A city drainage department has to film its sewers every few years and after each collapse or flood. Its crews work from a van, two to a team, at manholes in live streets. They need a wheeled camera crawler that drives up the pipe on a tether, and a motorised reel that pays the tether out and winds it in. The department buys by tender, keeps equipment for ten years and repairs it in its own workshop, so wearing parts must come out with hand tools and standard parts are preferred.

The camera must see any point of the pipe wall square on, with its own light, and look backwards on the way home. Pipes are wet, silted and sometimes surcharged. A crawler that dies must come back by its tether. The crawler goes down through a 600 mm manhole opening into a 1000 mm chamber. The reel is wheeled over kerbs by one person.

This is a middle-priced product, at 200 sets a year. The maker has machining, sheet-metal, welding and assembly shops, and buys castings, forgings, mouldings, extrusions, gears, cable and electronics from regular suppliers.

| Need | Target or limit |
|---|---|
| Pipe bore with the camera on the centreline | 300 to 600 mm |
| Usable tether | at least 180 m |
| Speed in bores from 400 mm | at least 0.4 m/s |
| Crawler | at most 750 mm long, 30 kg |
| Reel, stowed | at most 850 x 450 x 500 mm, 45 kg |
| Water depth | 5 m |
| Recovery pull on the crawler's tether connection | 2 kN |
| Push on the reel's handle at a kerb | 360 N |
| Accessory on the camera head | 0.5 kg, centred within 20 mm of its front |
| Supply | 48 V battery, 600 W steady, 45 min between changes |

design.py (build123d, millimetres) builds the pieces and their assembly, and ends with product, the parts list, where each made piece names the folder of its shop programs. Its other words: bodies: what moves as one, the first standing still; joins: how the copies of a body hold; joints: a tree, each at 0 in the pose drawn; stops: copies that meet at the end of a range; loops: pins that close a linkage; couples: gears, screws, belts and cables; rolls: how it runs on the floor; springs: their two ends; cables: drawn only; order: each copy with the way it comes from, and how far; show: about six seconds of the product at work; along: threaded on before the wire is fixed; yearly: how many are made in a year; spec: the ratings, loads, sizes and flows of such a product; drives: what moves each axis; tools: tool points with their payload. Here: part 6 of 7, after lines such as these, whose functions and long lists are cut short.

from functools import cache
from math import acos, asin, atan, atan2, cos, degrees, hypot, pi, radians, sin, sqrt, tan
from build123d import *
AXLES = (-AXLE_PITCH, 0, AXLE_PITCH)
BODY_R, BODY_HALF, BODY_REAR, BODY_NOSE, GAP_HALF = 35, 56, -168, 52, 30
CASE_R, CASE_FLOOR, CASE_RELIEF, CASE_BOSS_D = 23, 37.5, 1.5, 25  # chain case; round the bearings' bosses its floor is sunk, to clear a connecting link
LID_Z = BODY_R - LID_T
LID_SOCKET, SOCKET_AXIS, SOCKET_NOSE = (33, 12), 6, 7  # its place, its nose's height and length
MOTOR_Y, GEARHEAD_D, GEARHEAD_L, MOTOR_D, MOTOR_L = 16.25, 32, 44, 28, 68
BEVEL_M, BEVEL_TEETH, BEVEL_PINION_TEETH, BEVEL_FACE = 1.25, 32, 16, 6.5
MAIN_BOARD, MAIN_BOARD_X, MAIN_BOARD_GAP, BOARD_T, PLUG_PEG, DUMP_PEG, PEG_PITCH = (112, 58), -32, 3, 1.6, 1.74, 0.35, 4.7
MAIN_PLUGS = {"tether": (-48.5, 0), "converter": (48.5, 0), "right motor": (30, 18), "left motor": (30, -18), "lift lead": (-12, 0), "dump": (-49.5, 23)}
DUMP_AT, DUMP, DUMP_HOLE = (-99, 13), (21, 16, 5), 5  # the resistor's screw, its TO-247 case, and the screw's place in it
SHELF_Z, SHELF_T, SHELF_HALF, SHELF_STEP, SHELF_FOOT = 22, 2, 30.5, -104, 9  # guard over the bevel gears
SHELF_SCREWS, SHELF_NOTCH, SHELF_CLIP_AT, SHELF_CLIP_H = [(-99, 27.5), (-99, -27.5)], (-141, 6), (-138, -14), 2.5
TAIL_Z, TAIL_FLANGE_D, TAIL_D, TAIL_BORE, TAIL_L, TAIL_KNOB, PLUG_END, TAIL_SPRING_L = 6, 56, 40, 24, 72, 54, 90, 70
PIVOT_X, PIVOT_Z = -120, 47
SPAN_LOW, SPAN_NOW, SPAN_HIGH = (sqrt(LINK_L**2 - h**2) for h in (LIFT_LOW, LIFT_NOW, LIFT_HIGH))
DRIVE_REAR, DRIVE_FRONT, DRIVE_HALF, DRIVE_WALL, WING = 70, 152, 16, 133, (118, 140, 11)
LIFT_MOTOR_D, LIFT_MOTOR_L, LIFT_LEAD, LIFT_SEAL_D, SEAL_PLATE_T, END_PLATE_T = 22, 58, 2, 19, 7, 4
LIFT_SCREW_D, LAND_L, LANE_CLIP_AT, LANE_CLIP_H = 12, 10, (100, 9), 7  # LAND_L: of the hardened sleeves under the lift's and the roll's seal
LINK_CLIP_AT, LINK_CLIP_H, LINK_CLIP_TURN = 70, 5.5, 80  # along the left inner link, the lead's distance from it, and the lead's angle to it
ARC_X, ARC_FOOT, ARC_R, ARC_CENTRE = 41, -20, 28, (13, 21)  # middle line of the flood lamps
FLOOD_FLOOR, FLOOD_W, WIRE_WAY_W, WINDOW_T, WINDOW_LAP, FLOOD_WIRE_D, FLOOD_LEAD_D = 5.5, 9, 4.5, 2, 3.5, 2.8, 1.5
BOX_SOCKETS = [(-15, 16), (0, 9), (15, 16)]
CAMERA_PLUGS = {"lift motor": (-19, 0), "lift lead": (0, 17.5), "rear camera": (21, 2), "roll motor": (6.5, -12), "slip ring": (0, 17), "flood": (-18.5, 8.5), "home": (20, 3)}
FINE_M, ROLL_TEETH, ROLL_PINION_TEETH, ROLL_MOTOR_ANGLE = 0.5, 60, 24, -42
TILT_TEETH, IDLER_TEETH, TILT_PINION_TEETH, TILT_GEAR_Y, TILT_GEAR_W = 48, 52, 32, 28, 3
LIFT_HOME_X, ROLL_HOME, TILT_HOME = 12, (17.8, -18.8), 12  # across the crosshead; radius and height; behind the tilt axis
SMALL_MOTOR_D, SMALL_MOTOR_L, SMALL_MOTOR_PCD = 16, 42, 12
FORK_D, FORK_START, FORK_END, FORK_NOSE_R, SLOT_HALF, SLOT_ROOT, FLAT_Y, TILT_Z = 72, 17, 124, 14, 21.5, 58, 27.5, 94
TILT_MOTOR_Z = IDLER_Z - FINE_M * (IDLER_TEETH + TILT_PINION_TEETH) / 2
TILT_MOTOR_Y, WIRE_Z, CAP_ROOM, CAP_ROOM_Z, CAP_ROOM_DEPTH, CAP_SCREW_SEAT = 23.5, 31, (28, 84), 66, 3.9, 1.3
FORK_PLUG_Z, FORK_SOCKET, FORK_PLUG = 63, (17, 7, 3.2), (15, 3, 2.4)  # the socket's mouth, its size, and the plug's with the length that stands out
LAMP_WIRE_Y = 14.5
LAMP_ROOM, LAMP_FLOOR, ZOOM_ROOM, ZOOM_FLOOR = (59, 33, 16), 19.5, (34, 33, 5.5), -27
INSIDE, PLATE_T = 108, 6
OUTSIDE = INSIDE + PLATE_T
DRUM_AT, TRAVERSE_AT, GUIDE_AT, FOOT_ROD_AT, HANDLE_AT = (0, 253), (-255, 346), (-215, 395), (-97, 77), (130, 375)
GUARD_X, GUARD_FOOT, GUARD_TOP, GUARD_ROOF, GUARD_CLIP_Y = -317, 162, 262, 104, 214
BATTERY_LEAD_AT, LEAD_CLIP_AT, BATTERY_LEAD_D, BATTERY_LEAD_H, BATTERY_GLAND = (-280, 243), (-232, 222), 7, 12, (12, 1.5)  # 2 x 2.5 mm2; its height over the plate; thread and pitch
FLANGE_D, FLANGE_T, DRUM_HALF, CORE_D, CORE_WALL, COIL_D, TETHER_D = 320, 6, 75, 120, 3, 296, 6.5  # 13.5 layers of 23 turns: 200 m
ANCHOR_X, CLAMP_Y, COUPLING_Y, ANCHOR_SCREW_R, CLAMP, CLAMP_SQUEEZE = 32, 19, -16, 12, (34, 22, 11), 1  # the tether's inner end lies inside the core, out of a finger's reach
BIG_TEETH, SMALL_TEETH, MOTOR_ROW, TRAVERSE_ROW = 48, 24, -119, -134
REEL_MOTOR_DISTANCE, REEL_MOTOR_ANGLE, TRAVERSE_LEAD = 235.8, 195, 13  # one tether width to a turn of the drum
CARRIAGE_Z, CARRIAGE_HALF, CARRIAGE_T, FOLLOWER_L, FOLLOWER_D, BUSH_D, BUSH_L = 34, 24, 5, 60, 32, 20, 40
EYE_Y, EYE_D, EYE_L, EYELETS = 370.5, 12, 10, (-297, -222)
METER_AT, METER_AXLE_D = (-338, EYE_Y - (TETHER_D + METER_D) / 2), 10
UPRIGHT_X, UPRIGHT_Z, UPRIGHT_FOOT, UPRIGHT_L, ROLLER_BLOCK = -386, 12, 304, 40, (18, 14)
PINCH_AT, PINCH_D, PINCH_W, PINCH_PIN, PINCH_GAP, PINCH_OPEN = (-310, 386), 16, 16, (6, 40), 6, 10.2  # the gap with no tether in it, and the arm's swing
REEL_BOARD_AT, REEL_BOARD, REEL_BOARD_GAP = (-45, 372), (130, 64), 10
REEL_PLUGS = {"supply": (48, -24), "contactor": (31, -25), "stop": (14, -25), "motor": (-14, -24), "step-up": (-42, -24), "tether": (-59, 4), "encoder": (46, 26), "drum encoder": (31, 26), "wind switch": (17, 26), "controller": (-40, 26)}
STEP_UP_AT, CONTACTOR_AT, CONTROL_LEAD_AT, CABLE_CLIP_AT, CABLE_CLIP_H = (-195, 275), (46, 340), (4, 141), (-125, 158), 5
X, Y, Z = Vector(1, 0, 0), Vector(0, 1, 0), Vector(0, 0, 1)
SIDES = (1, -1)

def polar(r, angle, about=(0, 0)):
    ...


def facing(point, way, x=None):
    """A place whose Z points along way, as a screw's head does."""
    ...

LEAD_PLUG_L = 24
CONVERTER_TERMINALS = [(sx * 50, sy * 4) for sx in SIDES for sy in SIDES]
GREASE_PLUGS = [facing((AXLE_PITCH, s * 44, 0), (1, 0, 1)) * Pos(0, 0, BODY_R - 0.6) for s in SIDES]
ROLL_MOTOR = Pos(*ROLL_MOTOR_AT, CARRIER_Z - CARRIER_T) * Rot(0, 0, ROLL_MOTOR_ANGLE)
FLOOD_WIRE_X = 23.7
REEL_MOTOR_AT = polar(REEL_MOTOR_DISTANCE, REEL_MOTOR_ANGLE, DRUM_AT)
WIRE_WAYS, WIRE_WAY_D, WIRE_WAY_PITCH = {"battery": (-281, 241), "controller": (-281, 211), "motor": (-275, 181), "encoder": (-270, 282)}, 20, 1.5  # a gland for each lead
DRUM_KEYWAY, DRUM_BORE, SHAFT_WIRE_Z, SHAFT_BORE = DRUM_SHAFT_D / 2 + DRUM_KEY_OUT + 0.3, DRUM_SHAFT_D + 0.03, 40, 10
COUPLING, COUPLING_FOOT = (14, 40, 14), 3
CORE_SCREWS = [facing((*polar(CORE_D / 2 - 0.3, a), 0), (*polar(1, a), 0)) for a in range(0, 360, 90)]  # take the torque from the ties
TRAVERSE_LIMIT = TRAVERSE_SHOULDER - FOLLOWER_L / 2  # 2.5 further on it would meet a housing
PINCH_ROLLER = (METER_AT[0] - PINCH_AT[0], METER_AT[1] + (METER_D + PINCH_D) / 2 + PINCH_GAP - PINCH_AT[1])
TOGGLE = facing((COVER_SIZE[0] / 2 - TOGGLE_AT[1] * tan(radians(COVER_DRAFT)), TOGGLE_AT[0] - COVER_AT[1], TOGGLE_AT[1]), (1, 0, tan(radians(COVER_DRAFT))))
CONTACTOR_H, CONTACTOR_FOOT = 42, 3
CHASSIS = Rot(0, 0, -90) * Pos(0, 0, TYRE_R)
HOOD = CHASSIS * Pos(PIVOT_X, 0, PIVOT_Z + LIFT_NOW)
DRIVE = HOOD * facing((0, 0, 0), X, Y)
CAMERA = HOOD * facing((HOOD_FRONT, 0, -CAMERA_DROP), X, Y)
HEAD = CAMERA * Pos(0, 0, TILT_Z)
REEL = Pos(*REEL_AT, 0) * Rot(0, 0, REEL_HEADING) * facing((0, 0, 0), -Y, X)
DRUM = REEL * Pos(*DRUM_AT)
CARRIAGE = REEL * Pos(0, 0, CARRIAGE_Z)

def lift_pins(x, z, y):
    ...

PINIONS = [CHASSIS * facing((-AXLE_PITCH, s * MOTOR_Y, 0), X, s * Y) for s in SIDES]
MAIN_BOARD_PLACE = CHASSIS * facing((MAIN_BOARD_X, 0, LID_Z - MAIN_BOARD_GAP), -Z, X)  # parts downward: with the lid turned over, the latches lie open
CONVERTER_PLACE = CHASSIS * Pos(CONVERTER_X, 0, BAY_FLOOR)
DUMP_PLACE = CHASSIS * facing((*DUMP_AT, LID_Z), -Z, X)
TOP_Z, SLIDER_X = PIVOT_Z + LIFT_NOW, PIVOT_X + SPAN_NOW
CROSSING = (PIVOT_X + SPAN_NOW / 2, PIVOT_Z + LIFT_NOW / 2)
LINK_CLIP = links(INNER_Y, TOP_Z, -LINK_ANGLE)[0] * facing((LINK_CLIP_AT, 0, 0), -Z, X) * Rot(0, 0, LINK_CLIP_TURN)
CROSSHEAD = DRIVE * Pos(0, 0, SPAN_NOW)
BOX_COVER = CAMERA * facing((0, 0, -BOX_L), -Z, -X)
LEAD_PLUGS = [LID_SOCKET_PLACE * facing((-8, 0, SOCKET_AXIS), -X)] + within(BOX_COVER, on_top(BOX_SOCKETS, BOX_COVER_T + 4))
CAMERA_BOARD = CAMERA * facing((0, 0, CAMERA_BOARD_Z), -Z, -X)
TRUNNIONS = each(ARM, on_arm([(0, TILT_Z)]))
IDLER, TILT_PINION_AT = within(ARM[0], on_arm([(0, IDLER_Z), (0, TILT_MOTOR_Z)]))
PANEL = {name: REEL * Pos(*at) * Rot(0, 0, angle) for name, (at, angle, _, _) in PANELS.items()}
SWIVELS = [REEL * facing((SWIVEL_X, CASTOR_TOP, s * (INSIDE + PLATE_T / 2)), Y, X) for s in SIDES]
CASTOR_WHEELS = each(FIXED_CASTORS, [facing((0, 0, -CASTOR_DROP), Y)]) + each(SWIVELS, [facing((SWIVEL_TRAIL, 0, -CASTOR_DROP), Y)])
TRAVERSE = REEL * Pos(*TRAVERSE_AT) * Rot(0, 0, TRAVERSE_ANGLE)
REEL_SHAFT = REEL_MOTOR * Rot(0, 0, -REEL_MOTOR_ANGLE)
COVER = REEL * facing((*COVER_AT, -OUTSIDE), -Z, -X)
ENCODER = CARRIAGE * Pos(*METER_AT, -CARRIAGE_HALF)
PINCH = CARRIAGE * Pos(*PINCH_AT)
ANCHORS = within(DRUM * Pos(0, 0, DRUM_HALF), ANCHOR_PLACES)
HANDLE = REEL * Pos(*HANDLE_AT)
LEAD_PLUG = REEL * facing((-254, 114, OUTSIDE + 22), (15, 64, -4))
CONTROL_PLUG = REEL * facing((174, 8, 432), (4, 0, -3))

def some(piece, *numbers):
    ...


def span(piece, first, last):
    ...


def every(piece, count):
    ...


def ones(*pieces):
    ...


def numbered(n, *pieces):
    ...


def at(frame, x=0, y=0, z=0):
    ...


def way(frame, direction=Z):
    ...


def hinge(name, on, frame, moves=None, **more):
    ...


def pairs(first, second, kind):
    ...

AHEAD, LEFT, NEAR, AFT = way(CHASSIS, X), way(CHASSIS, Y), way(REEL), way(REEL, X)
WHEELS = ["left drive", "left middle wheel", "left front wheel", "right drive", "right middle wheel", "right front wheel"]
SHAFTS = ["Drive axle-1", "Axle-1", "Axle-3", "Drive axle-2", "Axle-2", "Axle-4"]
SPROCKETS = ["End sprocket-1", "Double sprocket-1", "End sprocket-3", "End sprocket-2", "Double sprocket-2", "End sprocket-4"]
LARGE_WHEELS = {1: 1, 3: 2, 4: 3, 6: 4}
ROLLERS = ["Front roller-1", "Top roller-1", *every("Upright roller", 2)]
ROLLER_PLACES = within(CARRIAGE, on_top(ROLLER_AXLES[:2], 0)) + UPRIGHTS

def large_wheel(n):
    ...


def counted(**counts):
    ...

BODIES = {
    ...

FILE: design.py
    "reel": ones("Far plate", "Near plate", "Nose panel", "Back guard", "Battery tray", "Front guard", "Grip", "Battery", "Hatch", "Battery lead gland", "Control lead gland", "Lead clip", "Step-up converter", "Reel motor", "Drum chain", "Traverse chain",
                 "Ring bracket", "Drum slip ring", "Reel board", "Contactor", "Plate screw", "Drive cover", "Drive cover seal", "Stop button", "Main switch", "Wind switch", "Wind switch gasket", "Wind switch nut")
    + ones("Battery lead plug", "Control plug")
    + counted(Castor_bar=2, Cross_bar=2, Cross_rod=2, Frame_screw=12, Panel_screw=16, Panel_nut=16, Grip_washer=4, Grip_screw=2, Fixed_castor=2, Castor_washer=4, Castor_screw=4, Castor_bracket=4, Gusset=4, Bracket_screw=4, Bracket_nut=4,
              Swivel_plate=2, Swivel_screw=8, Drum_pane=3, Pane_screw=9, Cleat=3, Cleat_collar_nut=6, Cleat_nut=6, Hatch_screw=2, Drum_housing=2, Drum_housing_screw=6, Drum_bearing=2, Reel_motor_screw=4, Ring_post=2, Ring_post_screw=2, Drum_slip_ring_screw=3,
              Traverse_housing=2, Traverse_housing_screw=6, Traverse_bearing=2, Handle_screw=2, Handle_stop=2, Handle_stop_screw=2, Reel_board_post=4, Reel_board_screw=4, Cover_post=6,
              Drive_cover_screw=6, Switch_nut=2, Plate_gland=3, Power_gland=1, Cable_clip=2, Contactor_screw=2, Handle_sleeve=2, Chain_tensioner=2, Tensioner_post=2, Tensioner_washer=4, Tensioner_screw=4) + every("Step-up screw", 4),
    "drum": ones("Drum shaft", "Shaft gland", "Drum core", "Tether coil", "Tether clamp", "Tether coupling", "End washer", "End screw", "Drum spacer", "Drum sprocket", "Take-off sprocket", "Sprocket screw", "Drum slip ring rotor")
    + counted(Drum_bearing_race=2, Drum_key=2, Drum_hub=2, Drum_flange=2, Drum_hub_screw=8, Drum_tie=4, Drum_tie_screw=8, Core_screw=4, Tether_clamp_screw=2, Tether_coupling_screw=2),
    "reel motor": ones("Reel motor shaft", "Motor washer", "Motor end screw") + ["Axle key-7", "End sprocket-5"],
    "traverse screw": ones("Traverse screw", "Traverse sprocket") + ["Sprocket screw-2"] + every("Traverse bearing race", 2),
    "carriage": ones("Follower nut", "Carriage block", "Guide bush", "Roller block", "Encoder") + counted(Eyelet=2, Carriage_plate=2, Carriage_screw=4, Roller_axle=3, Roller_axle_screw=6, Roller_block_screw=4, Shoulder_screw=2, Encoder_screw=3, Meter_bearing=2, Pinch_spring=2),
    "measuring wheel": ones("Meter axle", "Encoder ring", "Measuring wheel", "Measuring wheel screw") + every("Meter bearing race", 2),
    "pinch arm": ones("Pinch arm", "Pinch pin"),
    "pinch roller": ones("Pinch roller"),
    **{copy.lower(): [copy] for copy in ROLLERS},
    "handle": ones("Handle", "Handle bar"),
    **{f"front castor {n}": numbered(n, "Front wheel", "Front tread") for n in (1, 2)},
    **{f"swivel {n}": numbered(n, "Swivel fork") for n in (1, 2)},
    **{f"rear castor {n}": numbered(n, "Rear wheel", "Rear tread") for n in (1, 2)},
}

PANEL_PIECES = ones("Nose panel", "Back guard", "Battery tray", "Front guard")


def panel_nuts(panel):
    """Two on the near side, then two on the far side."""
    first = 2 * PANEL_PIECES.index(panel) + 1
    return some("Panel nut", first, first + 1, first + 8, first + 9)


LIFT_RANGE = [round(SPAN_HIGH - SPAN_NOW, 2), round(SPAN_LOW - SPAN_NOW, 2)]
WIND_RANGE = [-TRAVERSE_LIMIT - CARRIAGE_Z, TRAVERSE_LIMIT - CARRIAGE_Z]
HANDLE_SWING = 170
AXLE_LINES = [CHASSIS * facing((x, s * CASE_FLOOR, 0), Y) for s in SIDES for x in AXLES]
JOINTS = [
    *[hinge(name, "chassis", line) for name, line in zip(WHEELS, AXLE_LINES)],
    hinge("left motor", "chassis", PINIONS[0]),
    hinge("right motor", "chassis", PINIONS[1]),
    hinge("outer links", "chassis", lift_pins(PIVOT_X, PIVOT_Z, 0)[0]),
    hinge("inner links", "outer links", lift_pins(*CROSSING, 0)[0]),
    hinge("platform", "inner links", lift_pins(PIVOT_X, TOP_Z, 0)[0]),
    {"name": "lift", "type": "slide", "on": "platform", "moves": "crosshead", "at": at(CROSSHEAD), "axis": AHEAD, "range": LIFT_RANGE},
    hinge("lift screw", "platform", DRIVE * Pos(0, 0, DRIVE_FRONT)),
    hinge("camera roll", "platform", CAMERA, "fork"),
    hinge("roll pinion", "platform", CAMERA * ROLL_MOTOR),
    hinge("camera tilt", "fork", TRUNNIONS[0], "head", range=[-90, 90]),
    hinge("tilt idler", "fork", IDLER),
    hinge("tilt pinion", "fork", TILT_PINION_AT),
    {"name": "payout", "type": "slide", "on": "chassis", "moves": "reel", "at": at(REEL), "axis": -AHEAD, "range": [0, 600], "loose": True},
    hinge("drum", "reel", DRUM),
    hinge("reel motor", "reel", REEL * Pos(*REEL_MOTOR_AT, MOTOR_ROW)),
    hinge("traverse screw", "reel", TRAVERSE),
    # at TRAVERSE_STROKE each way the follower turns round in the screw's crossed grooves while the drum runs on; the housings are only its limits
    {"name": "level wind", "type": "slide", "on": "reel", "moves": "carriage", "at": at(CARRIAGE, *TRAVERSE_AT), "axis": NEAR, "range": WIND_RANGE},
    hinge("measuring wheel", "carriage", ENCODER),
    hinge("pinch arm", "carriage", PINCH, range=[-PINCH_OPEN, 0]),
    hinge("pinch roller", "pinch arm", PINCH * Pos(*PINCH_ROLLER)),
    *[hinge(copy.lower(), "carriage", place) for copy, place in zip(ROLLERS, ROLLER_PLACES)],
    hinge("handle", "reel", HANDLE, range=[0, HANDLE_SWING], holds_by="hand"),
    *[hinge(f"front castor {n}", "reel", CASTOR_WHEELS[n - 1]) for n in (1, 2)],
    *[hinge(f"swivel {n}", "reel", SWIVELS[n - 1]) for n in (1, 2)],
    *[hinge(f"rear castor {n}", f"swivel {n}", CASTOR_WHEELS[n + 1]) for n in (1, 2)],
]
COUPLES = [
    *[{"follows": WHEELS[k + 1], "drive": WHEELS[k], "between": [SPROCKETS[k + 1], SPROCKETS[k]], "belt": f"Wheel chain-{n}"} for k, n in ((0, 1), (3, 2), (1, 3), (4, 4))],
    {"follows": "left motor", "drive": "left drive", "ratio": -BEVEL_TEETH / BEVEL_PINION_TEETH, "between": ["Bevel pinion-1", "Bevel gear-1"]},
    {"follows": "right motor", "drive": "right drive", "ratio": BEVEL_TEETH / BEVEL_PINION_TEETH, "between": ["Bevel pinion-2", "Bevel gear-2"]},
    {"follows": "lift screw", "drive": "lift", "ratio": -360 / LIFT_LEAD, "between": ["Lift screw-1", "Lift nut-1"], "unit": True},
    {"follows": "roll pinion", "drive": "camera roll", "ratio": -ROLL_TEETH / ROLL_PINION_TEETH, "between": ["Roll pinion-1", "Roll gear-1"]},
    {"follows": "tilt idler", "drive": "camera tilt", "ratio": -TILT_TEETH / IDLER_TEETH, "between": ["Tilt idler-1", "Tilt gear-1"]},
    {"follows": "tilt pinion", "drive": "tilt idler", "ratio": -IDLER_TEETH / TILT_PINION_TEETH, "between": ["Tilt pinion-1", "Tilt idler-1"]},
    {"follows": "reel motor", "drive": "drum", "between": ["End sprocket-5", "Drum sprocket-1"], "belt": "Drum chain-1"},
    {"follows": "traverse screw", "drive": "drum", "between": ["Traverse sprocket-1", "Take-off sprocket-1"], "belt": "Traverse chain-1"},
    {"follows": "level wind", "drive": "traverse screw", "ratio": -TRAVERSE_LEAD / 360, "between": ["Follower nut-1", "Traverse screw-1"], "unit": True},
]
# Screws without a lock nut go in with medium thread locker. Seals and the guide bush are sold over their size, and are drawn as they sit.
# Each axle's two bearings (clearance C3) are pressed onto it; their outer rings lie greased between the shoulders of body and side cover. The spigots are greased too.
JOINS = [
    *pairs(span("Inner bearing", 7, 8) + every("Pinion bearing", 2), ["Bulkhead-1"], "press"),
    *pairs(every("Inner bearing race", 6) + every("Outer bearing race", 6), SHAFTS, "press"),
    *pairs(every("Axle seal", 6), some("Side cover", 1, 1, 1, 2, 2, 2), "press"),
    *pairs(every("Gear pin", 2), every("Drive axle", 2), "press"),
    *pairs(every("Bevel pinion", 2), every("Drive motor shaft", 2), "glue"),  # retaining compound; the keys carry the torque
    *pairs(every("Cover dowel", 4) + every("Rail dowel", 4), ["Body-1"], "press"),
    *pairs(every("Base tyre", 6), every("Hub", 6), "overmould"),
    *pairs(every("Bumper tab", 2), ["Bumper-1"], "weld"),
    ["Tail spring-1", "Tether plug-1", "press"],
    ["Lift seal-1", "Seal plate-1", "press"],
    *pairs(ones("Lift wear sleeve", "Roll wear sleeve"), ones("Lift screw", "Fork"), "glue"),  # retaining compound, which seals their bores
    *pairs(every("Home magnet", 3) + every("Home switch", 3), ones("Crosshead", "Roll gear", "Head", "Carrier", "Light plate", "Fork"), "glue"),
    ["Roll circlip-1", "Fork-1", "snap"],
    *pairs(every("Roll bearing", 2) + ["Roll seal-1"], ["Light plate-1"], "press"),
    ["Idler pin-1", "Fork-1", "press"],
    *pairs(ones("Camera slip ring rotor", "Drum slip ring rotor"), ones("Fork", "Drum shaft"), "glue"),  # with silicone, which lets go for service
    *pairs(ones("Flood board", "Lead potting"), ["Light plate-1"], "glue"),
    ["Fork socket-1", "Fork-1", "glue"],
    ["Fork plug-1", "Fork socket-1", "press"],
    *pairs(ones("Roll pinion", "Tilt pinion"), ones("Roll motor shaft", "Tilt motor shaft"), "glue"),  # retaining compound; the flats carry the torque
    *pairs(every("Tilt bearing race", 2), ones("Tilt trunnion", "Hollow trunnion"), "press"),
    *pairs(ones("Tilt trunnion", "Hollow trunnion"), ["Head-1"], "glue"),  # retaining compound, which seals the head's bores and bears five times the clutch's torque
    ["Trunnion bush-1", "Hollow trunnion-1", "press"],
    *pairs(["Window-1"] + every("Lamp lens", 4), ["Face plate-1"], "glue"),
    ["Window ring-1", "Face plate-1", "press"],
    *pairs(every("Gusset", 4), every("Castor bracket", 4), "weld"),
    *pairs(every("Drum bearing", 2) + every("Traverse bearing", 2), every("Drum housing", 2) + every("Traverse housing", 2), "press"),
    *pairs(every("Drum bearing race", 2), ["Drum shaft-1"], "press"),
    *pairs(every("Traverse bearing race", 2), ["Traverse screw-1"], "press"),
    ["Tether coil-1", "Drum core-1", "linked"],
    *pairs(ones("Follower nut", "Guide bush"), ["Carriage block-1"], "press"),
    *pairs(every("Eyelet", 2), ["Carriage block-1"], "glue"),
    *pairs(every("Meter bearing", 2), every("Carriage plate", 2), "press"),
    *pairs(every("Meter bearing race", 2), ["Meter axle-1"], "press"),
    ["Encoder ring-1", "Meter axle-1", "glue"],
    ["Pinch pin-1", "Pinch arm-1", "press"],
    ["Drive cover seal-1", "Far plate-1", "glue"],
    *[[nut, panel, "press"] for panel in PANEL_PIECES for nut in panel_nuts(panel)],
    *pairs(every("Cable clip", 2), ones("Near plate", "Front guard"), "glue"),
    ["Handle bar-1", "Handle-1", "weld"],
]


# ---------------------------------------------------------------- order of assembly
def put(copies, direction=None, travel=30):
    copies = [copies] if isinstance(copies, str) else copies
    return {"put": copies, **({"from": direction, "travel": travel} if direction else {})}


def built(name, steps, direction=None, travel=30, path=None):
    """A group that is built aside, and the step that fits it."""
    return [{"group": name, "steps": steps}, {"put": [f"@{name}"], "path": path} if path else put(f"@{name}", direction, travel)]


def both_sides(piece, first, last, direction, travel=30):
    """The first half of these copies comes from that side, the second from the other."""
    middle = (first + last) // 2
    return [put(span(piece, first, middle), direction, travel), put(span(piece, middle + 1, last), -direction, travel)]


def bearing(name, n, direction, travel=20):
    return put([f"{name} race-{n}", f"{name}-{n}"], direction, travel)


OUT = {n: LEFT if n <= 3 else -LEFT for n in range(1, 7)}


def drive_train():
    steps = [put("Body-1"), put(every("Bevel gear", 2), Z, 60), put("Converter-1", Z, 70), put(every("Converter screw", 4), Z, 70)]
    steps += built("motors", [put("Bulkhead-1"), put(every("Pinion bearing", 2), AHEAD), *[step for n, out in ((1, LEFT), (2, -LEFT)) for step in
                              built(f"motor {n}", [put(numbered(n, "Drive motor", "Drive motor shaft")), put(f"Pinion key-{n}", out, 10)], AHEAD, 30)],
                              put(every("Drive motor screw", 8), -AHEAD), put(every("Bevel pinion", 2), -AHEAD), bearing("Inner bearing", 7, LEFT), bearing("Inner bearing", 8, -LEFT)], path=[AHEAD * 8, Z * 70])
    steps += both_sides("Bulkhead screw", 1, 4, LEFT)
    # each axle stands on the anvil, and a sleeve on the inner ring presses its bearings on: the outer one up to the collar, the inner one up to the sprocket
    # each side's two endless chains are looped over its three sprockets on the bench, and the three axles slide in together
    for side, seats in ((1, (1, 2, 3)), (2, (4, 5, 6))):
        axles = [step for n in seats for step in built(f"axle {n}", [put(SHAFTS[n - 1]), bearing("Outer bearing", n, OUT[n], 40), put(f"Axle key-{n}", AHEAD, 10), put(SPROCKETS[n - 1], -OUT[n], 60), bearing("Inner bearing", n, -OUT[n], 40)], OUT[n], 60)]
        steps += built(f"axles {side}", axles + [{"put": [chain], "in_place": "wound"} for chain in some("Wheel chain", side, side + 2)], OUT[seats[0]], 60)
    steps += [put(every("Gear pin", 2), Z, 50), put("Gear guard-1", Z), put(every("Gear guard screw", 2), Z)] + both_sides("Cover dowel", 1, 4, LEFT) + both_sides("Cover seal", 1, 2, LEFT, 40)
    for side, seats in ((1, (1, 2, 3)), (2, (4, 5, 6))):
        out = OUT[seats[0]]
        steps += built(f"side cover {side}", [put(f"Side cover-{side}"), put(some("Axle seal", *seats), out)], out, 40)
    return steps + both_sides("Cover screw", 1, 24, LEFT) + [
        put(every("Grease plug", 2), way(CHASSIS * GREASE_PLUGS[0])), put(every("Fill valve", 2), AHEAD, 15),
        put("Tether socket-1", -AHEAD), put("Tail tube-1", -AHEAD), put(every("Tail screw", 4), -AHEAD, 15), put("Lid seal-1", Z),
        *built("lid", [put("Lid-1"), put("Lid socket-1", Z), put("Dump resistor-1", -Z), put("Dump resistor screw-1", -Z), put(every("Main board post", 4), -Z), put("Main board-1", -Z), put(every("Main board screw", 4), -Z)], Z), put(every("Lid screw", 12), Z), put("Lead plug-1", -AHEAD, 10), put(every("Rail dowel", 4), Z),
        *built("bumper", [put("Bumper-1"), put(every("Bumper tab", 2), -Z)], -Z, 50), put(every("Bumper screw", 4), -Z)]

def scissor_lift():
    links_steps = [put("Link tie-1"), *both_sides("Inner link", 1, 2, LEFT), *both_sides("Tie screw", 1, 2, LEFT), put("Link clip-1", -LEFT, 10), *both_sides("Short sleeve", 3, 4, LEFT), *both_sides("Outer link", 1, 2, LEFT),
                   *both_sides("Pin washer", 9, 10, LEFT), *both_sides("Centre pin screw", 1, 2, LEFT), put("Pivot bar-1", -AHEAD), *both_sides("Short sleeve", 1, 2, LEFT), *both_sides("Long sleeve", 3, 4, LEFT),
                   put("Left rail-1", LEFT), put("Right rail-1", -LEFT), *both_sides("Pin washer", 1, 2, LEFT), *both_sides("Bar pin screw", 1, 2, LEFT), *both_sides("Pin washer", 7, 8, LEFT), *both_sides("End pin screw", 3, 4, LEFT)]
    screw_steps = [put("Lift screw-1"), put("Lift wear sleeve-1", -AHEAD), *built("seal plate", [put("Seal plate-1"), put("Lift seal-1", AHEAD)], -AHEAD), bearing("Lift bearing", 1, -AHEAD), put("Lift lock nut-1", -AHEAD)]
    drive_steps = [put("Lift housing-1"), put(ones("Lift motor", "Lift motor shaft"), -AHEAD, 80), put(every("Lift motor screw", 3), AHEAD),
                   put("Lift housing seal-1", AHEAD), *built("lift screw", screw_steps, AHEAD), put(every("Seal plate screw", 4), AHEAD, 15),
                   put("Lift housing seal-2", -AHEAD), put("End plate-1", -AHEAD), put(every("End plate screw", 4), -AHEAD), put("Lift gland-1", -AHEAD), *both_sides("Lift lead clip", 1, 2, LEFT, 10),
                   *built("crosshead", [put("Crosshead-1"), put("Home magnet-1", -Z), put("Lift nut-1", AHEAD), put(every("Lift nut screw", 2), AHEAD)], AHEAD, 70)]
    platform_steps = [put("Upper housing-1"), put(every("Roof screw", 8), Z), *both_sides("Long sleeve", 1, 2, -LEFT, 10), put("Rear camera-1", -Z), put(every("Rear camera screw", 2), -Z), *built("lift drive", drive_steps, -Z, 50),
                      put(some("Housing screw", 1, 2), LEFT), put(some("Housing screw", 4, 5), -LEFT)]
    return [*built("links", links_steps, Z, 40), put(every("Rail screw", 8), Z), *built("platform", platform_steps, Z, 50), *both_sides("Slider sleeve", 1, 2, LEFT),
            *both_sides("Pin washer", 3, 4, LEFT), *both_sides("Bar pin screw", 3, 4, LEFT), *both_sides("Pin washer", 5, 6, LEFT), *both_sides("End pin screw", 1, 2, LEFT)]


def camera():
    """The head goes into the fork empty, so that its wires are threaded through the hollow trunnion from inside.
    The lower cap stays off until the slip ring's leads have come through the fork and are plugged in, and the box's cover is plugged in before it goes on."""
    cap = lambda n, out: [put(f"Cap seal-{n}", out), put(f"Fork cap-{n}", out), put(span("Fork cap screw", 5 * n - 4, 5 * n), out)]
    head_steps = [*built("zoom block", [put("Zoom block-1"), put("Lamp board-1", AHEAD), put(every("Lamp board screw", 2), AHEAD)], AHEAD, 60), put(span("Lamp board screw", 3, 4), AHEAD), put("Face seal-1", AHEAD),
                  *built("face", [put("Face plate-1"), put("Window-1", AHEAD), put("Window ring-1", AHEAD), put(every("Lamp lens", 4), AHEAD)], AHEAD), put(every("Face screw", 4), AHEAD)]
    fork_steps = [put("Fork-1"), put("Roll wear sleeve-1", -AHEAD, 50), put(ones("Tilt motor", "Tilt motor shaft"), -Z, 70), put(every("Tilt motor screw", 2), Z), put("Home switch-3", -Z), *both_sides("Tilt seal", 1, 2, Z),
                  *built("head", [put("Head-1"), put("Home magnet-3", -Z)], AHEAD, 70), *built("tilt trunnion", [put("Tilt trunnion-1"), bearing("Tilt bearing", 1, -Z)], Z),
                  *built("hollow trunnion", [put("Hollow trunnion-1"), bearing("Tilt bearing", 2, Z)], -Z), put("Trunnion bush-1", -Z), *head_steps,
                  *[put(copy, Z) for copy in ones("Tilt gear", "Clutch spring", "Clutch screw", "Idler pin", "Tilt idler", "Tilt pinion")], put("Fork socket-1", -Z), *cap(1, Z)]
    carrier_steps = [put("Carrier-1"), put(ones("Carrier grommet", "Home switch"), AHEAD), put(ones("Roll motor", "Roll motor shaft"), -AHEAD), put(every("Roll motor screw", 2), AHEAD), put("Roll pinion-1", AHEAD),
                     put(ones("Camera slip ring", "Camera slip ring rotor"), -AHEAD), put(every("Camera slip ring screw", 2), -AHEAD)]
    steps = [put("Light plate-1"), put("Flood board-1", AHEAD), {"put": ["Lead potting-1"], "in_place": "poured"}, put("Window seal-1", AHEAD), put("Flood window-1", AHEAD),
             bearing("Roll bearing", 1, AHEAD), bearing("Roll bearing", 2, -AHEAD), put("Roll seal-1", AHEAD), put(every("Carrier post", 3) + ["Home switch-2"], -AHEAD),
             put("Box seal-1", -AHEAD, 40), put("Camera box-1", -AHEAD, 40), put(every("Box screw", 4), AHEAD), put("Bezel-1", AHEAD), put(every("Bezel screw", 7), AHEAD), *built("fork", fork_steps, AHEAD, 50),
             {"put": ["Roll key-1"], "path": [-Z * 4, -AHEAD * 80]}, *built("roll gear", [put("Roll gear-1"), put("Home magnet-2", -LEFT)], -AHEAD, 80), put("Roll circlip-1", -AHEAD, 80),
             put("Fill valve-3", -Z), *built("carrier", carrier_steps, -AHEAD, 75), {"put": ["Fork plug-1"], "path": [-AHEAD * 5, -Z * 20]}, *cap(2, -Z), put(every("Camera board post", 3), -AHEAD, 65), put("Camera board-1", -AHEAD),
             put(every("Camera board screw", 3), -AHEAD), put("Box seal-2", -AHEAD), *built("box cover", [put("Box cover-1"), put(every("Box socket", 3), -AHEAD)], -AHEAD), put(every("Box cover screw", 4), -AHEAD)]
    return [*built("camera", steps, AHEAD, 110), put("Housing screw-3", LEFT), put("Housing screw-6", -LEFT), {"put": span("Lead plug", 2, 4), "path": [-AHEAD * 8, -Z * 62, AHEAD * 280]}]


def wheels():
    """Each base tyre is moulded onto its hub, not pushed on"""
    steps = []
    for n, out in OUT.items():
        steps += [*built(f"base wheel {n}", [put(f"Hub-{n}"), put(f"Base tyre-{n}", out)], out), put(f"Hub washer-{n}", out), put(f"Hub screw-{n}", out)]
    for axle, n in LARGE_WHEELS.items():
        out, (rim, tyre, face, *screws) = OUT[axle], large_wheel(n)
        steps += built(f"wheel {n}", [put(rim), put(tyre, out, 50), put(face, out), put(screws[:4], -out, 40)], out) + [put(screws[4:], out, 70)]
    return steps + built("tether plug", [put("Tether plug-1"), put("Tail spring-1", -AHEAD, 20)], -AHEAD, 80) + [put("Locking plunger-1", Z, 20)]


def side_plate_steps(plate, n, inward):
    """A side plate with its two bearing housings, its handle stop and its castor brackets."""
    steps = [put(plate)]
    for shaft in ("Drum", "Traverse"):
        steps += [put(f"{shaft} housing-{n}", inward), put(span(f"{shaft} housing screw", 3 * n - 2, 3 * n), inward), bearing(f"{shaft} bearing", n, inward)]
    for k, side in ((1, -inward), (2, inward)) if n == 1 else ((4, -inward), (3, inward)):
        steps += built(f"bracket {k}", [put(f"Castor bracket-{k}"), put(f"Gusset-{k}", side)], side)
    return steps + [put(some("Bracket screw", 2 * n - 1, 2 * n), -inward), put(some("Bracket nut", 2 * n - 1, 2 * n), inward), put(f"Handle stop-{n}", inward), put(f"Handle stop screw-{n}", inward)]


def reel():
    castor = lambda n, *parts: put(numbered(n, *parts), -Z)
    panel = lambda copy, direction: built(copy.lower(), [put(copy), put(panel_nuts(copy)[:2], -NEAR, 10), put(panel_nuts(copy)[2:], NEAR, 10)], direction)
    castor_steps = [put("Castor bar-1"), put(span("Grip washer", 3, 4), -AFT), put("Grip-1", -AFT), put(every("Grip washer", 2), AFT), put(every("Grip screw", 2), AFT, 50), *[castor(n, "Fixed castor", "Front wheel", "Front tread") for n in (1, 2)],
                    put("Castor bar-2", Z), put(every("Castor washer", 4), Z), put(every("Castor screw", 4), Z, 50)]
    drum_end = lambda n, out: [put(f"Drum flange-{n}"), put(f"Drum hub-{n}", out), put(span("Drum hub screw", 4 * n - 3, 4 * n), out)]
    drum_steps = [put("Drum core-1"), *built("far drum end", drum_end(2, -NEAR), -NEAR), put(every("Drum tie", 4), NEAR, 180), put(span("Drum tie screw", 5, 8), -NEAR),
                  *[put(f"Core screw-{n}", way(DRUM * place)) for n, place in enumerate(CORE_SCREWS, 1)], *built("drum shaft", [put("Drum shaft-1"), put("Drum key-1", AFT)], -NEAR, 240)]
    drive_steps = [put("Drum spacer-1", -NEAR, 40), {"put": ["Drum key-2"], "path": [AFT * 4.5, -NEAR * 40]}, put("Drum sprocket-1", -NEAR, 40), put("Take-off sprocket-1", -NEAR), put("Sprocket screw-1", Z), put(every("Ring post", 2), -NEAR),
                   *built("slip ring", [put("Ring bracket-1"), put(ones("Drum slip ring", "Drum slip ring rotor"), -NEAR), put(every("Drum slip ring screw", 3), -NEAR)], -NEAR), put(every("Ring post screw", 2), -NEAR)]
    # the core is still open when the slip ring's lead comes through the shaft; the tether's bare end goes in through the level wind's eyelets, is clamped and coupled, and the reel winds it on last
    anchor_steps = [*drum_end(1, NEAR), put(ones("Tether clamp", "Tether coupling"), -NEAR), put(every("Tether clamp screw", 2) + every("Tether coupling screw", 2), -NEAR)]
    tether_steps = [{"put": ["Shaft gland-1"], "path": [-AFT * 10, NEAR * 60]}, *built("near drum end", anchor_steps, NEAR, 60), put(every("Drum tie screw", 4), NEAR)]
    meter_steps = [put("Meter axle-1"), put("Measuring wheel-1", NEAR, 40), put("Measuring wheel screw-1", -Z, 40), put(ones("Encoder", "Encoder ring"), -NEAR), bearing("Meter bearing", 1, NEAR), bearing("Meter bearing", 2, -NEAR)]
    block_steps = [put("Carriage block-1"), put("Eyelet-1", -AFT), put("Eyelet-2", AFT), put("Guide bush-1", NEAR, 60), put(ones("Follower nut", "Traverse screw"), NEAR, 180), put(every("Pinch spring", 2), Z),
                   *built("pinch arm", [put("Pinch arm-1"), put("Pinch roller-1", Z), put("Pinch pin-1", NEAR, 50), put("Roller axle-3", NEAR, 50)], Z)]
    carriage_steps = [put("Carriage plate-2"), *built("meter", meter_steps, NEAR), put(every("Encoder screw", 3), -NEAR), put(every("Roller axle", 2), NEAR), put(ROLLERS[:2], NEAR, 60),
                      *built("uprights", [put("Roller block-1"), put(ROLLERS[2:], Z), put(every("Shoulder screw", 2), Z, 60)], NEAR, 60), put(span("Roller block screw", 3, 4), -NEAR),
                      *built("carriage block", block_steps, Z, 80), put(span("Carriage screw", 3, 4) + span("Roller axle screw", 4, 6), -NEAR),
                      put("Carriage plate-1", NEAR), put(every("Carriage screw", 2) + every("Roller axle screw", 3) + every("Roller block screw", 2), NEAR)]
    near_steps = side_plate_steps("Near plate-1", 1, -NEAR)
    for n in (1, 2, 3):
        near_steps += built(f"cleat {n}", [put(f"Cleat-{n}"), put(some("Cleat collar nut", 2 * n - 1, 2 * n), -NEAR)], NEAR)
    near_steps += [put(every("Cleat nut", 6), -NEAR), put(every("Drum pane", 3), NEAR), put(every("Pane screw", 9), NEAR), put(ones("Battery lead gland", "Lead clip", "Plate screw"), NEAR), put(ones("Control lead gland", "Cable clip"), -NEAR)]
    cover_steps = [put("Drive cover-1"), put(ones("Stop button", "Main switch"), -NEAR, 40), put(every("Switch nut", 2), NEAR, 40), *[put(copy, way(COVER * TOGGLE)) for copy in ones("Wind switch gasket", "Wind switch")], put("Wind switch nut-1", -way(COVER * TOGGLE), 20)]
    steps = side_plate_steps("Far plate-1", 2, NEAR) + [
        put(every("Plate gland", 3) + ["Power gland-1"], NEAR), put(ones("Reel motor", "Reel motor shaft"), NEAR, 40), put(every("Reel motor screw", 4), -NEAR), *built("castor bars", castor_steps, NEAR),
        put(every("Cross bar", 2) + every("Cross rod", 2), NEAR), *[step for copy in PANEL_PIECES[1:] for step in panel(copy, NEAR)], put(span("Frame screw", 7, 12) + span("Panel screw", 11, 16), -NEAR),
        *built("drum", drum_steps, NEAR, 260), *drive_steps, *built("carriage", carriage_steps, NEAR, 250), *tether_steps, *panel("Nose panel-1", way(PANEL["nose"], -Y)), put(span("Panel screw", 9, 10), -NEAR),
        *built("near plate", near_steps, NEAR), put(every("Frame screw", 6) + every("Panel screw", 8), NEAR),
        put(ones("Step-up converter", "Contactor"), -NEAR), put(every("Step-up screw", 4) + every("Contactor screw", 2), -NEAR),
        put("End washer-1", NEAR), put("End screw-1", NEAR),
        put("Axle key-7", way(REEL_SHAFT, X), 10), put("End sprocket-5", -NEAR), put("Motor washer-1", -NEAR), put("Motor end screw-1", -NEAR), put("Traverse sprocket-1", -NEAR), put("Sprocket screw-2", way(TRAVERSE, Y)),
        put(every("Tensioner post", 2), -NEAR), *[step for n, chain in enumerate(ones("Drum chain", "Traverse chain"), 1) for step in ({"put": [chain], "in_place": "opened"}, put(f"Chain tensioner-{n}", -NEAR))],
        put(every("Tensioner washer", 4), -NEAR), put(every("Tensioner screw", 4), -NEAR), put(every("Reel board post", 4) + every("Cover post", 6), -NEAR),
        put("Reel board-1", -NEAR), put(every("Reel board screw", 4), -NEAR), put("Drive cover seal-1", -NEAR, 70), *built("drive cover", cover_steps, -NEAR, 70), put(every("Drive cover screw", 6), -NEAR),
        *[castor(n, "Swivel plate", "Swivel fork", "Rear wheel", "Rear tread") for n in (1, 2)], put(every("Swivel screw", 8), Z),
        *built("handle", [put("Handle-1"), put("Handle bar-1", NEAR, 220), *both_sides("Handle sleeve", 1, 2, NEAR, 20)], Z, 80), *both_sides("Handle screw", 1, 2, NEAR, 40),
        put("Cable clip-2", -AFT, 10), put("Battery-1", NEAR, 230), put("Hatch-1", NEAR), put(every("Hatch screw", 2), NEAR), put(ones("Battery lead plug", "Control plug"), NEAR), {"put": ["Tether coil-1"], "in_place": "wound"}]
    return built("reel", steps, Z, 100)


# ---------------------------------------------------------------- cables
def through(body, frame, *points):
    return [(body, Vector(at(frame, *point))) for point in points]


def cable(d, finish, *stretches):
    """Each point's direction is halfway between that from the point before it and that to the point after it."""
    bodies, points = zip(*[stop for stretch in stretches for stop in stretch])
    ahead = [(b - a).normalized() for a, b in zip(points, points[1:])]
    ways = [(a + b).normalized() for a, b in zip(ahead[:1] + ahead, ahead + ahead[-1:])]
    return {"d": d, "finish": finish, "through": [[body, list(point), [round(v, 3) for v in direction]] for body, point, direction in zip(bodies, points, ways)]}


def main_plug(name, reach):
    """Into a plug of the main board, from so far along X."""
    x, y = MAIN_PLUGS[name]
    return through("chassis", MAIN_BOARD_PLACE, (x + reach, y, BOARD_T + 4), (x + reach / 3, y, BOARD_T + 4))


def reel_plug(name):
    """Into a plug of the reel board, from under the cover."""
    x, y = REEL_BOARD_AT[0] - REEL_PLUGS[name][0], REEL_BOARD_AT[1] + REEL_PLUGS[name][1]
    return [(x, y, -146), (x, y, -134)]


def into_plug(body, n):
    return through(body, LEAD_PLUGS[n - 1], (0, 0, LEAD_PLUG_L + 6), (0, 0, LEAD_PLUG_L - 2))


def plate_gland(name):
    """From the drum's side into the room under the cover."""
    return [(*WIRE_WAYS[name], z) for z in (-84, -104, -126)]


def camera_plug(name):
    return through("platform", CAMERA_BOARD, (*CAMERA_PLUGS[name], -3))


YELLOW, BLUE, RED, DARK = "#e6c619 rubber", "#1c74b8 rubber", "red rubber", "black rubber"
LEAD_TURNS = [(105, 120), (111, 120), (116, 124), (111, 128), (105, 130), (116, 131)]  # radius and place across, turn by turn
COILED_LEAD = [(*polar(r + (r2 - r) * k / 8, 225 - 45 * k, DRUM_AT), z + (z2 - z) * k / 8) for (r, z), (r2, z2) in zip(LEAD_TURNS, LEAD_TURNS[1:]) for k in range(8)][:-3]
SLEEVE_START = through("chassis", CHASSIS, (-428, 35, 152))
BOARD_BACK, LANE_Y, LOOP_Z, LEAD_Z = -OUTSIDE - 45, DRIVE_HALF + LANE_CLIP_H, SHELF_Z + SHELF_T + SHELF_CLIP_H, OUTSIDE + BATTERY_LEAD_H
CAP_Y, PLUG_BACK, SOCKET_BACK = -FLAT_Y - CAP_ROOM_DEPTH / 2, FORK_PLUG_Z - FORK_PLUG[1], FORK_PLUG_Z + FORK_SOCKET[1]
BOX_BIGHT = [(6, -2, -1.4), (6, -12, -1.4), (0, -18, -1.4), (-6, -12, -1.4), (-6, -5, -2.5)]  # the slack of a box socket's leads lies against the cover
STUD_IN, STUD_OUT = ((CONTACTOR_AT[0], CONTACTOR_AT[1] + y, -OUTSIDE - CONTACTOR_H - 1) for y in (-9, 9))

# Supply rails
#   48 V, 12 A (26 A peak): the battery with its slow 25 A fuse, by the yellow lead (2 x 2.5 mm2) to the main switch, and from there by cores of 4 mm2 to the contactor. The logic is fed ahead of the contactor, through 1 A.
#   Stop button: one contact drops the contactor, the other takes the 5 V from the drum's gate driver and brake switch, and disables the step-up converter. The processor reads that contact, the
#   contactor's auxiliary contact and the rail, and closes the contactor only once a resistor has charged the rail.
#   48 V, 7 A (15 A peak): from the contactor to the step-up converter. 48 V, 5.3 A (10.3 A peak): from the contactor to the reel board, fused there at 15 A.
#   110 V, 2.9 A (6.1 A peak): from the step-up converter through the drum's slip ring and the tether (4.8 ohms, so that 96 V arrive, and 81 V at the peak) straight to the converter.
#   Both converters isolate, so it touches no board's ground and no metal. The reel board shuts it off at 3 mA of leakage to the frame, or when the crawler doesn't answer, as with the plug out.
#   24 V, 10.6 A (19 A peak, of the 20.8 A that the converter gives): by four wires of 0.75 mm2 a pole to the main board, and fused at 3 A by the blue lead to the camera board.
#   Above 27.6 V a chopper on the main board, which the rail itself feeds, switches in the dump resistor (4.1 A, 112 W): it takes a stop, and all that the tyres can give when the crawler is towed.
#   12 V, 1.4 A on the camera board for both cameras and the lamps; 5 V, 0.6 A on each board for encoders and home switches, and from it 3.3 V for the logic.
#   The video pair has a balun at each end of the tether, which passes down to DC. The reel's end of the RS-485 pair is isolated, and each control board has a suppressor on its RS-485 plug.
# Motors, brakes and sensors
#   Drum motor (5 A, 10 A peak), its brake (0.3 A) and its encoder: bridge, shunt and brake switch on the reel board, by the motor lead. The encoder stops the payout with three turns on the core.
#   The crawler pulls the drum round against a small motor current, which keeps the tether taut; winding in, the measuring wheel holds the tether to the crawler's 0.53 m/s.
#   Measuring wheel's encoder, wind switch, contactor, stop button, step-up converter, hand controller: a plug each on the reel board.
#   Drive motors (4 A, 8 A peak) and their encoders: two bridges with a shunt each on the main board, a lead each. The inclinometer is on that board; it and the camera board have a pressure sensor each, to 4 bar.
#   Lift motor (1.2 A, 2 A peak), roll motor and tilt motor (0.2 A), their encoders and home switches: three bridges on the camera board; tilt is reached through the camera's slip ring.
#   Flood lamps (5.5 W) and head lamps (1.5 W): two dimmers on the camera board. Zoom block: through the slip ring and the hollow trunnion. Rear camera: its own lead to the camera box.
# Leads between housings have sealed plugs. Flying leads go through their holes with bare crimp contacts, which are then pushed into the boards' plugs. The leads in the bay and behind the box's cover have slack, to be plugged in before these are shut.
CABLES = [
    cable(TETHER_D, YELLOW, through("reel", CARRIAGE, (-22, 396.5, 0), (-132, 380, 0)),
          through("carriage", CARRIAGE, *[(x, EYE_Y, 0) for x in (-205, -225, -280, -300, METER_AT[0])], (-358, 364.5, 0), (-373, 351, 0), (UPRIGHT_X - 4, 339, 0), (-420, 329, 0)),
          through("chassis", CHASSIS, (-432, 199, 213), (-430, 99, 195)), SLEEVE_START),
    cable(8, "#f07a28 rubber", SLEEVE_START, through("chassis", CHASSIS, (-430, -8, 79), (-428, -26, 17), (-400, -22, -8), (-365, -6, 6), (-330, 0, TAIL_Z), (BODY_REAR - 32, 0, TAIL_Z))),
    cable(3, DARK, through("chassis", CHASSIS, (BODY_REAR + 16, 0, TAIL_Z + 2), (-147.5, 0, 13), (-146, 0, 21), (-142, -4, 26.5), *[(SHELF_CLIP_AT[0], SHELF_CLIP_AT[1] + y, LOOP_Z) for y in (2.5, -2.5)],
                           *[(x, y, LOOP_Z) for x, y in ((-128, -26.5), (-118, -16), (-127, 0), (-137, 14), (-128, 26), (-119, 17), (-117, 4), (-105, 0))]), main_plug("tether", -15)),
    cable(3, RED, through("chassis", DUMP_PLACE, (DUMP_HOLE - DUMP[0], 0, DUMP[2] / 2)), through("chassis", CHASSIS, (-124, 10, 29.8), (-131, -5, 29.8), (-122, -21, 29.8), (-106, -23, 27)), main_plug("dump", -9)),
    cable(3, RED, through("chassis", CHASSIS, (BODY_REAR + 16, 0, TAIL_Z - 2), (-147, 0, -8), (-138, 0, -20), (-110, 0, -22), (-82, 0, -21)), through("chassis", CONVERTER_PLACE, (*CONVERTER_TERMINALS[2], 8))),
    *[cable(4, colour, through("chassis", CONVERTER_PLACE, (*terminal, 8)), through("chassis", CHASSIS, *[(x, s * y, z) for x, y, z in ((35, 15, -19), (36, 27, -7), (37, 15, 5), (38, -2, -3), (39, -16, -5), (39, -27, 8), (39, -17, 22))]), main_plug("converter", 15))
      for s, colour, terminal in zip(SIDES, (RED, DARK), CONVERTER_TERMINALS)],
    *[cable(3, DARK, through("chassis", CHASSIS, (25, s * MOTOR_Y, 0), *[(x, s * y, z) for x, y, z in ((30, 13, 3), (32, 7, -3), (32, 14, -12), (33, 25, -10), (33, 28, 2), (32, 25, 15), (25, 19, 23))]), main_plug(name, 15))
      for s, name in zip(SIDES, ("left motor", "right motor"))],
    cable(3, DARK, through("chassis", CHASSIS, (*LID_SOCKET, LID_Z), (31, 11, 25), (22, 9, 20), (0, 9, 19), (-22, 6, 20)), main_plug("lift lead", 12)),
    # the blue lead is 315 long between its plugs, and clipped 133 from the camera's
    cable(5, BLUE, into_plug("chassis", 1)[::-1], through("chassis", CHASSIS, (-50, 13, 48)), through("outer links", CHASSIS, (-87, 18, 73)), through("inner links", LINK_CLIP, *[(x, 0, LINK_CLIP_H) for x in (-20, -3, 3, 20)]),
          through("platform", HOOD, (98, 26, -6), (130, 20, -19), (150, 3, -28)), into_plug("platform", 3)),
    cable(3, DARK, through("platform", DRIVE, (0, 0, DRIVE_WALL - LIFT_MOTOR_L), (0, 0, DRIVE_REAR - END_PLATE_T - SOCKET_AXIS))),
    cable(3, DARK, through("platform", DRIVE, (4, 0, 60), (13, 0, 60), (22, 4, 69), *[(LANE_Y, LANE_CLIP_AT[1], LANE_CLIP_AT[0] + x) for x in (-10, 10)], (LANE_Y, 2, 130), (21, -16, 148)), into_plug("platform", 2)),
    cable(3, DARK, through("platform", HOOD, (26, -19, 2.5), (48, -20, 2.5), (70, -LANE_Y, 6), *[(LANE_CLIP_AT[0] + x, -LANE_Y, LANE_CLIP_AT[1]) for x in (-10, 10)], (130, -LANE_Y, 2), (148, -21, -16)), into_plug("platform", 4)),
    *[cable(2, DARK, through("platform", BOX_COVER, (x, y, 0), (x + s * 3, y - 4, -1.4), *[(x + s * dx, *rest) for dx, *rest in BOX_BIGHT]), through("platform", CAMERA_BOARD, (*mouth, BOARD_T + 3), (*CAMERA_PLUGS[name], BOARD_T + 3)))
      for (x, y), name, s, mouth in zip(BOX_SOCKETS, ("lift motor", "lift lead", "rear camera"), (-1, 1, 1), ((-13, 0), (-1, 9), (14, 2)))],
    cable(2, RED, through("platform", CAMERA, (9, -10, -62), (2, -12, -66)), camera_plug("roll motor")),
    cable(3, DARK, through("platform", CAMERA, (0, 0, -53), (0, 3, -62), (0, 13, -68)), camera_plug("slip ring")),
    cable(FLOOD_LEAD_D, RED, through("platform", CAMERA, (ARC_X - 2, 0, 9), (28, 0, 9.3), (FLOOD_WIRE_X + 0.3, 0, FLOOD_FLOOR + 1), (FLOOD_WIRE_X, 0, FLOOD_FLOOR - 1), (FLOOD_WIRE_X, 0, 0), (FLOOD_WIRE_X, 0, -12), (16, 11, -19), (3, 19, -24), (0.8, 17.4, -33), (6, 14, -48), (15, 7, -64)), camera_plug("flood")),
    cable(1, DARK, through("platform", CAMERA, (LIFT_HOME_X - 2, 21.5, -27), (4, 21.5, -25), (0, 19.3, -29), (0, 19.3, -35), (-10, 12, -50), (-19, 5, -66)), camera_plug("home")),
    cable(1, DARK, through("platform", CAMERA, (-ROLL_HOME[0], 2, -19), (-15, 11, -20), (-5, 19, -23), (-1.2, 17.6, -29), (-1.2, 17.6, -35), (-11, 10, -50), (-20, 3, -66)), camera_plug("home")),
    cable(1.2, DARK, through("fork", CAMERA, (0, 1, -21), (0, 1, 24), (0, -6, WIRE_Z), (0, -25, WIRE_Z), (0, CAP_Y, 37), (0, CAP_Y, PLUG_BACK))),
    cable(1.2, RED, through("fork", CAMERA, (0, -1, -21), (0, -1, 22), (-1.5, -8, WIRE_Z), (-1.5, -25, WIRE_Z + 1), (-3, CAP_Y, 39), (-5, CAP_Y, PLUG_BACK))),
    cable(1, DARK, through("fork", CAMERA, (1.6, 0, -21), (1.6, 0, 23), (1.6, -8, WIRE_Z - 1), (1.6, -25, WIRE_Z - 1), (5, CAP_Y, 36), (5, CAP_Y, PLUG_BACK))),
    cable(1.2, DARK, through("fork", CAMERA, (0, CAP_Y, SOCKET_BACK), (-2, -30, TILT_Z - 12), (0, -30, TILT_Z - 4)), through("head", CAMERA, (0, -26, TILT_Z), (0, -14, TILT_Z))),
    cable(1.2, RED, through("fork", CAMERA, *[(x, CAP_Y, z) for x, z in ((-4, SOCKET_BACK), (-4.5, 74), (-8.3, 78), (-12, 74), (-11.5, 58), (-6, 50))], (-1, -25, TILT_MOTOR_Z), (0, TILT_MOTOR_Y - SMALL_MOTOR_L, TILT_MOTOR_Z))),
    cable(1, DARK, through("fork", CAMERA, (5, CAP_Y, SOCKET_BACK), (4, CAP_Y, 76), (0, -27, TILT_Z - TILT_HOME))),
    cable(1, RED, through("head", HEAD, (0, -15.2, 0), (0, -15.2, 10), (0, -LAMP_WIRE_Y, LAMP_FLOOR))),
    cable(BATTERY_LEAD_D, YELLOW, through("reel", REEL, (-201, 121, 128), (-200, 114, 146), (-199, 92, 153), (-206, 70, 149), (-230, 60, 143), (-253, 76, 139)), through("reel", LEAD_PLUG, (0, 0, -8), (0, 0, 0), (0, 0, 20))),
    cable(BATTERY_LEAD_D, YELLOW, through("reel", LEAD_PLUG, (0, 0, 46), (0, 0, 66)), through("reel", REEL, (-232, 208, LEAD_Z), (*LEAD_CLIP_AT, LEAD_Z), (-240, 238, LEAD_Z), *[(BATTERY_LEAD_AT[0] + x, BATTERY_LEAD_AT[1], LEAD_Z) for x in (22, 4)])),
    cable(BATTERY_LEAD_D, YELLOW, through("reel", REEL, (*BATTERY_LEAD_AT, LEAD_Z - 4), (*BATTERY_LEAD_AT, 100), *plate_gland("battery"), (-255, 246, -152), (-170, 284, -147), (-120, 292, -147))),
    cable(4, RED, through("reel", REEL, (-104, 296, -148), (-84, 302, -156), (-20, 318, -162), (20, 328, -160), STUD_IN)),
    cable(4, RED, through("reel", REEL, STUD_OUT, (24, 344, -166), (-40, 312, -172), (-120, 274, -166), (-143, 276, -148), (-145, 279, -122))),
    cable(4, RED, through("reel", REEL, STUD_OUT, (20, 346, -160), (-40, 334, -164), (-82, 342, BOARD_BACK - 2), *reel_plug("supply"))),
    # the minus pole runs from the battery lead's end to the step-up converter, and on to the reel board
    cable(4, DARK, through("reel", REEL, (-120, 290, -147), (-124, 286, -142), (-129, 280, -131), (-137, 273, -124), (-145, 271, -122))),
    cable(4, DARK, through("reel", REEL, (-145, 271, -122), (-137, 274, -124), (-131, 284, -134), (-129, 296, -152), (-120, 314, -163), (-102, 338, BOARD_BACK - 2), *reel_plug("supply"))),
    cable(3, DARK, through("reel", REEL, (CONTACTOR_AT[0] - 18, CONTACTOR_AT[1] - 4, -146), (10, 330, -152), (-40, 328, BOARD_BACK), (-68, 340, BOARD_BACK - 2), *reel_plug("contactor"))),
    cable(5, DARK, through("reel", REEL, (*polar(27, 200, REEL_MOTOR_AT), -30), (-272, 181, -50), *plate_gland("motor"), (-250, 184, -154), (-150, 188, BOARD_BACK), (-70, 205, BOARD_BACK), (-36, 328, BOARD_BACK - 4), *reel_plug("motor"))),
    cable(3, DARK, through("reel", REEL, *reel_plug("motor")[::-1], (-36, 356, BOARD_BACK - 2), (-54, 373, BOARD_BACK - 6), (-72, 390, BOARD_BACK - 2), *reel_plug("drum encoder"))),
    cable(4, DARK, through("reel", REEL, (-155, 315, -152), (-120, 345, BOARD_BACK), (-68, 362, BOARD_BACK), *reel_plug("stop"))),
    cable(3, DARK, through("reel", REEL, (-314, 276, -160), (-280, 290, BOARD_BACK - 3), (-190, 370, BOARD_BACK - 6), (-74, 402, BOARD_BACK - 6), *reel_plug("wind switch"))),
    cable(5, DARK, through("carriage", CARRIAGE, (-326, 323, -19), (-326, 300, -19), (-327, 275, -14), (-329, 258, 2)), through("reel", REEL, (-331, 242, 74), (-326, 217, 64), *[(GUARD_X - CABLE_CLIP_H, GUARD_CLIP_Y, z) for z in (24, 6, -6, -24)],
          (-323, 218, -70), (-330, 238, -96), (-326, 255, -103), (-315, 258.5, -103), (-304, 262, -102), (-296, 268, -90), (-290, 273, -72), (-277, 280, -66), *plate_gland("encoder"), (-268, 286, -144),
          (-250, 316, BOARD_BACK + 4), (-180, 385, BOARD_BACK + 4), (-102, 398, BOARD_BACK + 2), *reel_plug("encoder"))),
    cable(3, DARK, through("reel", REEL, (0, 264, -166), (6, 300, -166), (13, 360, BOARD_BACK - 2), *reel_plug("tether"))),
    cable(3, DARK, through("reel", REEL, (-245, 279, -122), (-243, 279, -142), (-220, 274, -155), (-120, 270, -158), (-40, 296, -154), (-7, 334, BOARD_BACK - 2), *reel_plug("step-up"))),
    cable(4, RED, through("reel", REEL, (-245, 271, -122), (-244, 269, -144), (-222, 262, -162), (-130, 254, -172), (-40, 253, -168), (-11, 253, -166))),
    cable(3, DARK, through("drum", DRUM, *[(0, 0, z) for z in (-137, -60, 0, 20)], *[(x, 0, SHAFT_WIRE_Z + z) for x, z in ((3, -9), (0.7, -2.7), (-5, 0), (-12, 0), (-20, 0))], *[(*polar(34, a), SHAFT_WIRE_Z) for a in (195, 235, 275)], (28, -28, 46)),
          through("drum", ANCHORS[1], (0, 14, COUPLING[2]))),
    cable(TETHER_D, YELLOW, through("drum", ANCHORS[1], (0, -COUPLING[1] / 2, 3)), through("drum", ANCHORS[0], *[(0, s * CLAMP[1] / 2, 3) for s in SIDES]),
          through("drum", DRUM, *[(*p, DRUM_HALF - 3.5) for p in ((ANCHOR_X, 40), (27.3, 53.6), (15.3, 61.4), (0, 63.3))])),
    cable(5, DARK, through("reel", REEL, *reel_plug("controller")[::-1], (-14, 388, BOARD_BACK - 2), (-30, 368, BOARD_BACK - 14), (-70, 262, BOARD_BACK - 14), (-120, 198, BOARD_BACK - 10), (-215, 204, BOARD_BACK - 6), (-265, 210, -152), *plate_gland("controller")[::-1],
          (-279, 200, -40), (-268, 172, 40), (-240, 160, 98), *[(CABLE_CLIP_AT[0] + x, CABLE_CLIP_AT[1], INSIDE - CABLE_CLIP_H) for x in (-20, 0, 20)], (-25, 143, 89), (*CONTROL_LEAD_AT, 97), (*CONTROL_LEAD_AT, OUTSIDE), (-14, 143, 128), (-48, 156, 124),
          *COILED_LEAD, (122, 215, 142), (130, 156, 154), (123, 60, 184), (148, 3, 230), (152, 3, 301), (217, 3, 398), (268, 3, 506), (253, 3, 623), (176, 3, 707), (80, 3, 702), (39, 3, 633), (74, 3, 544), (135, 7, 465)),
          through("reel", CONTROL_PLUG, (0, 0, 0))),
]
TRIP = 400
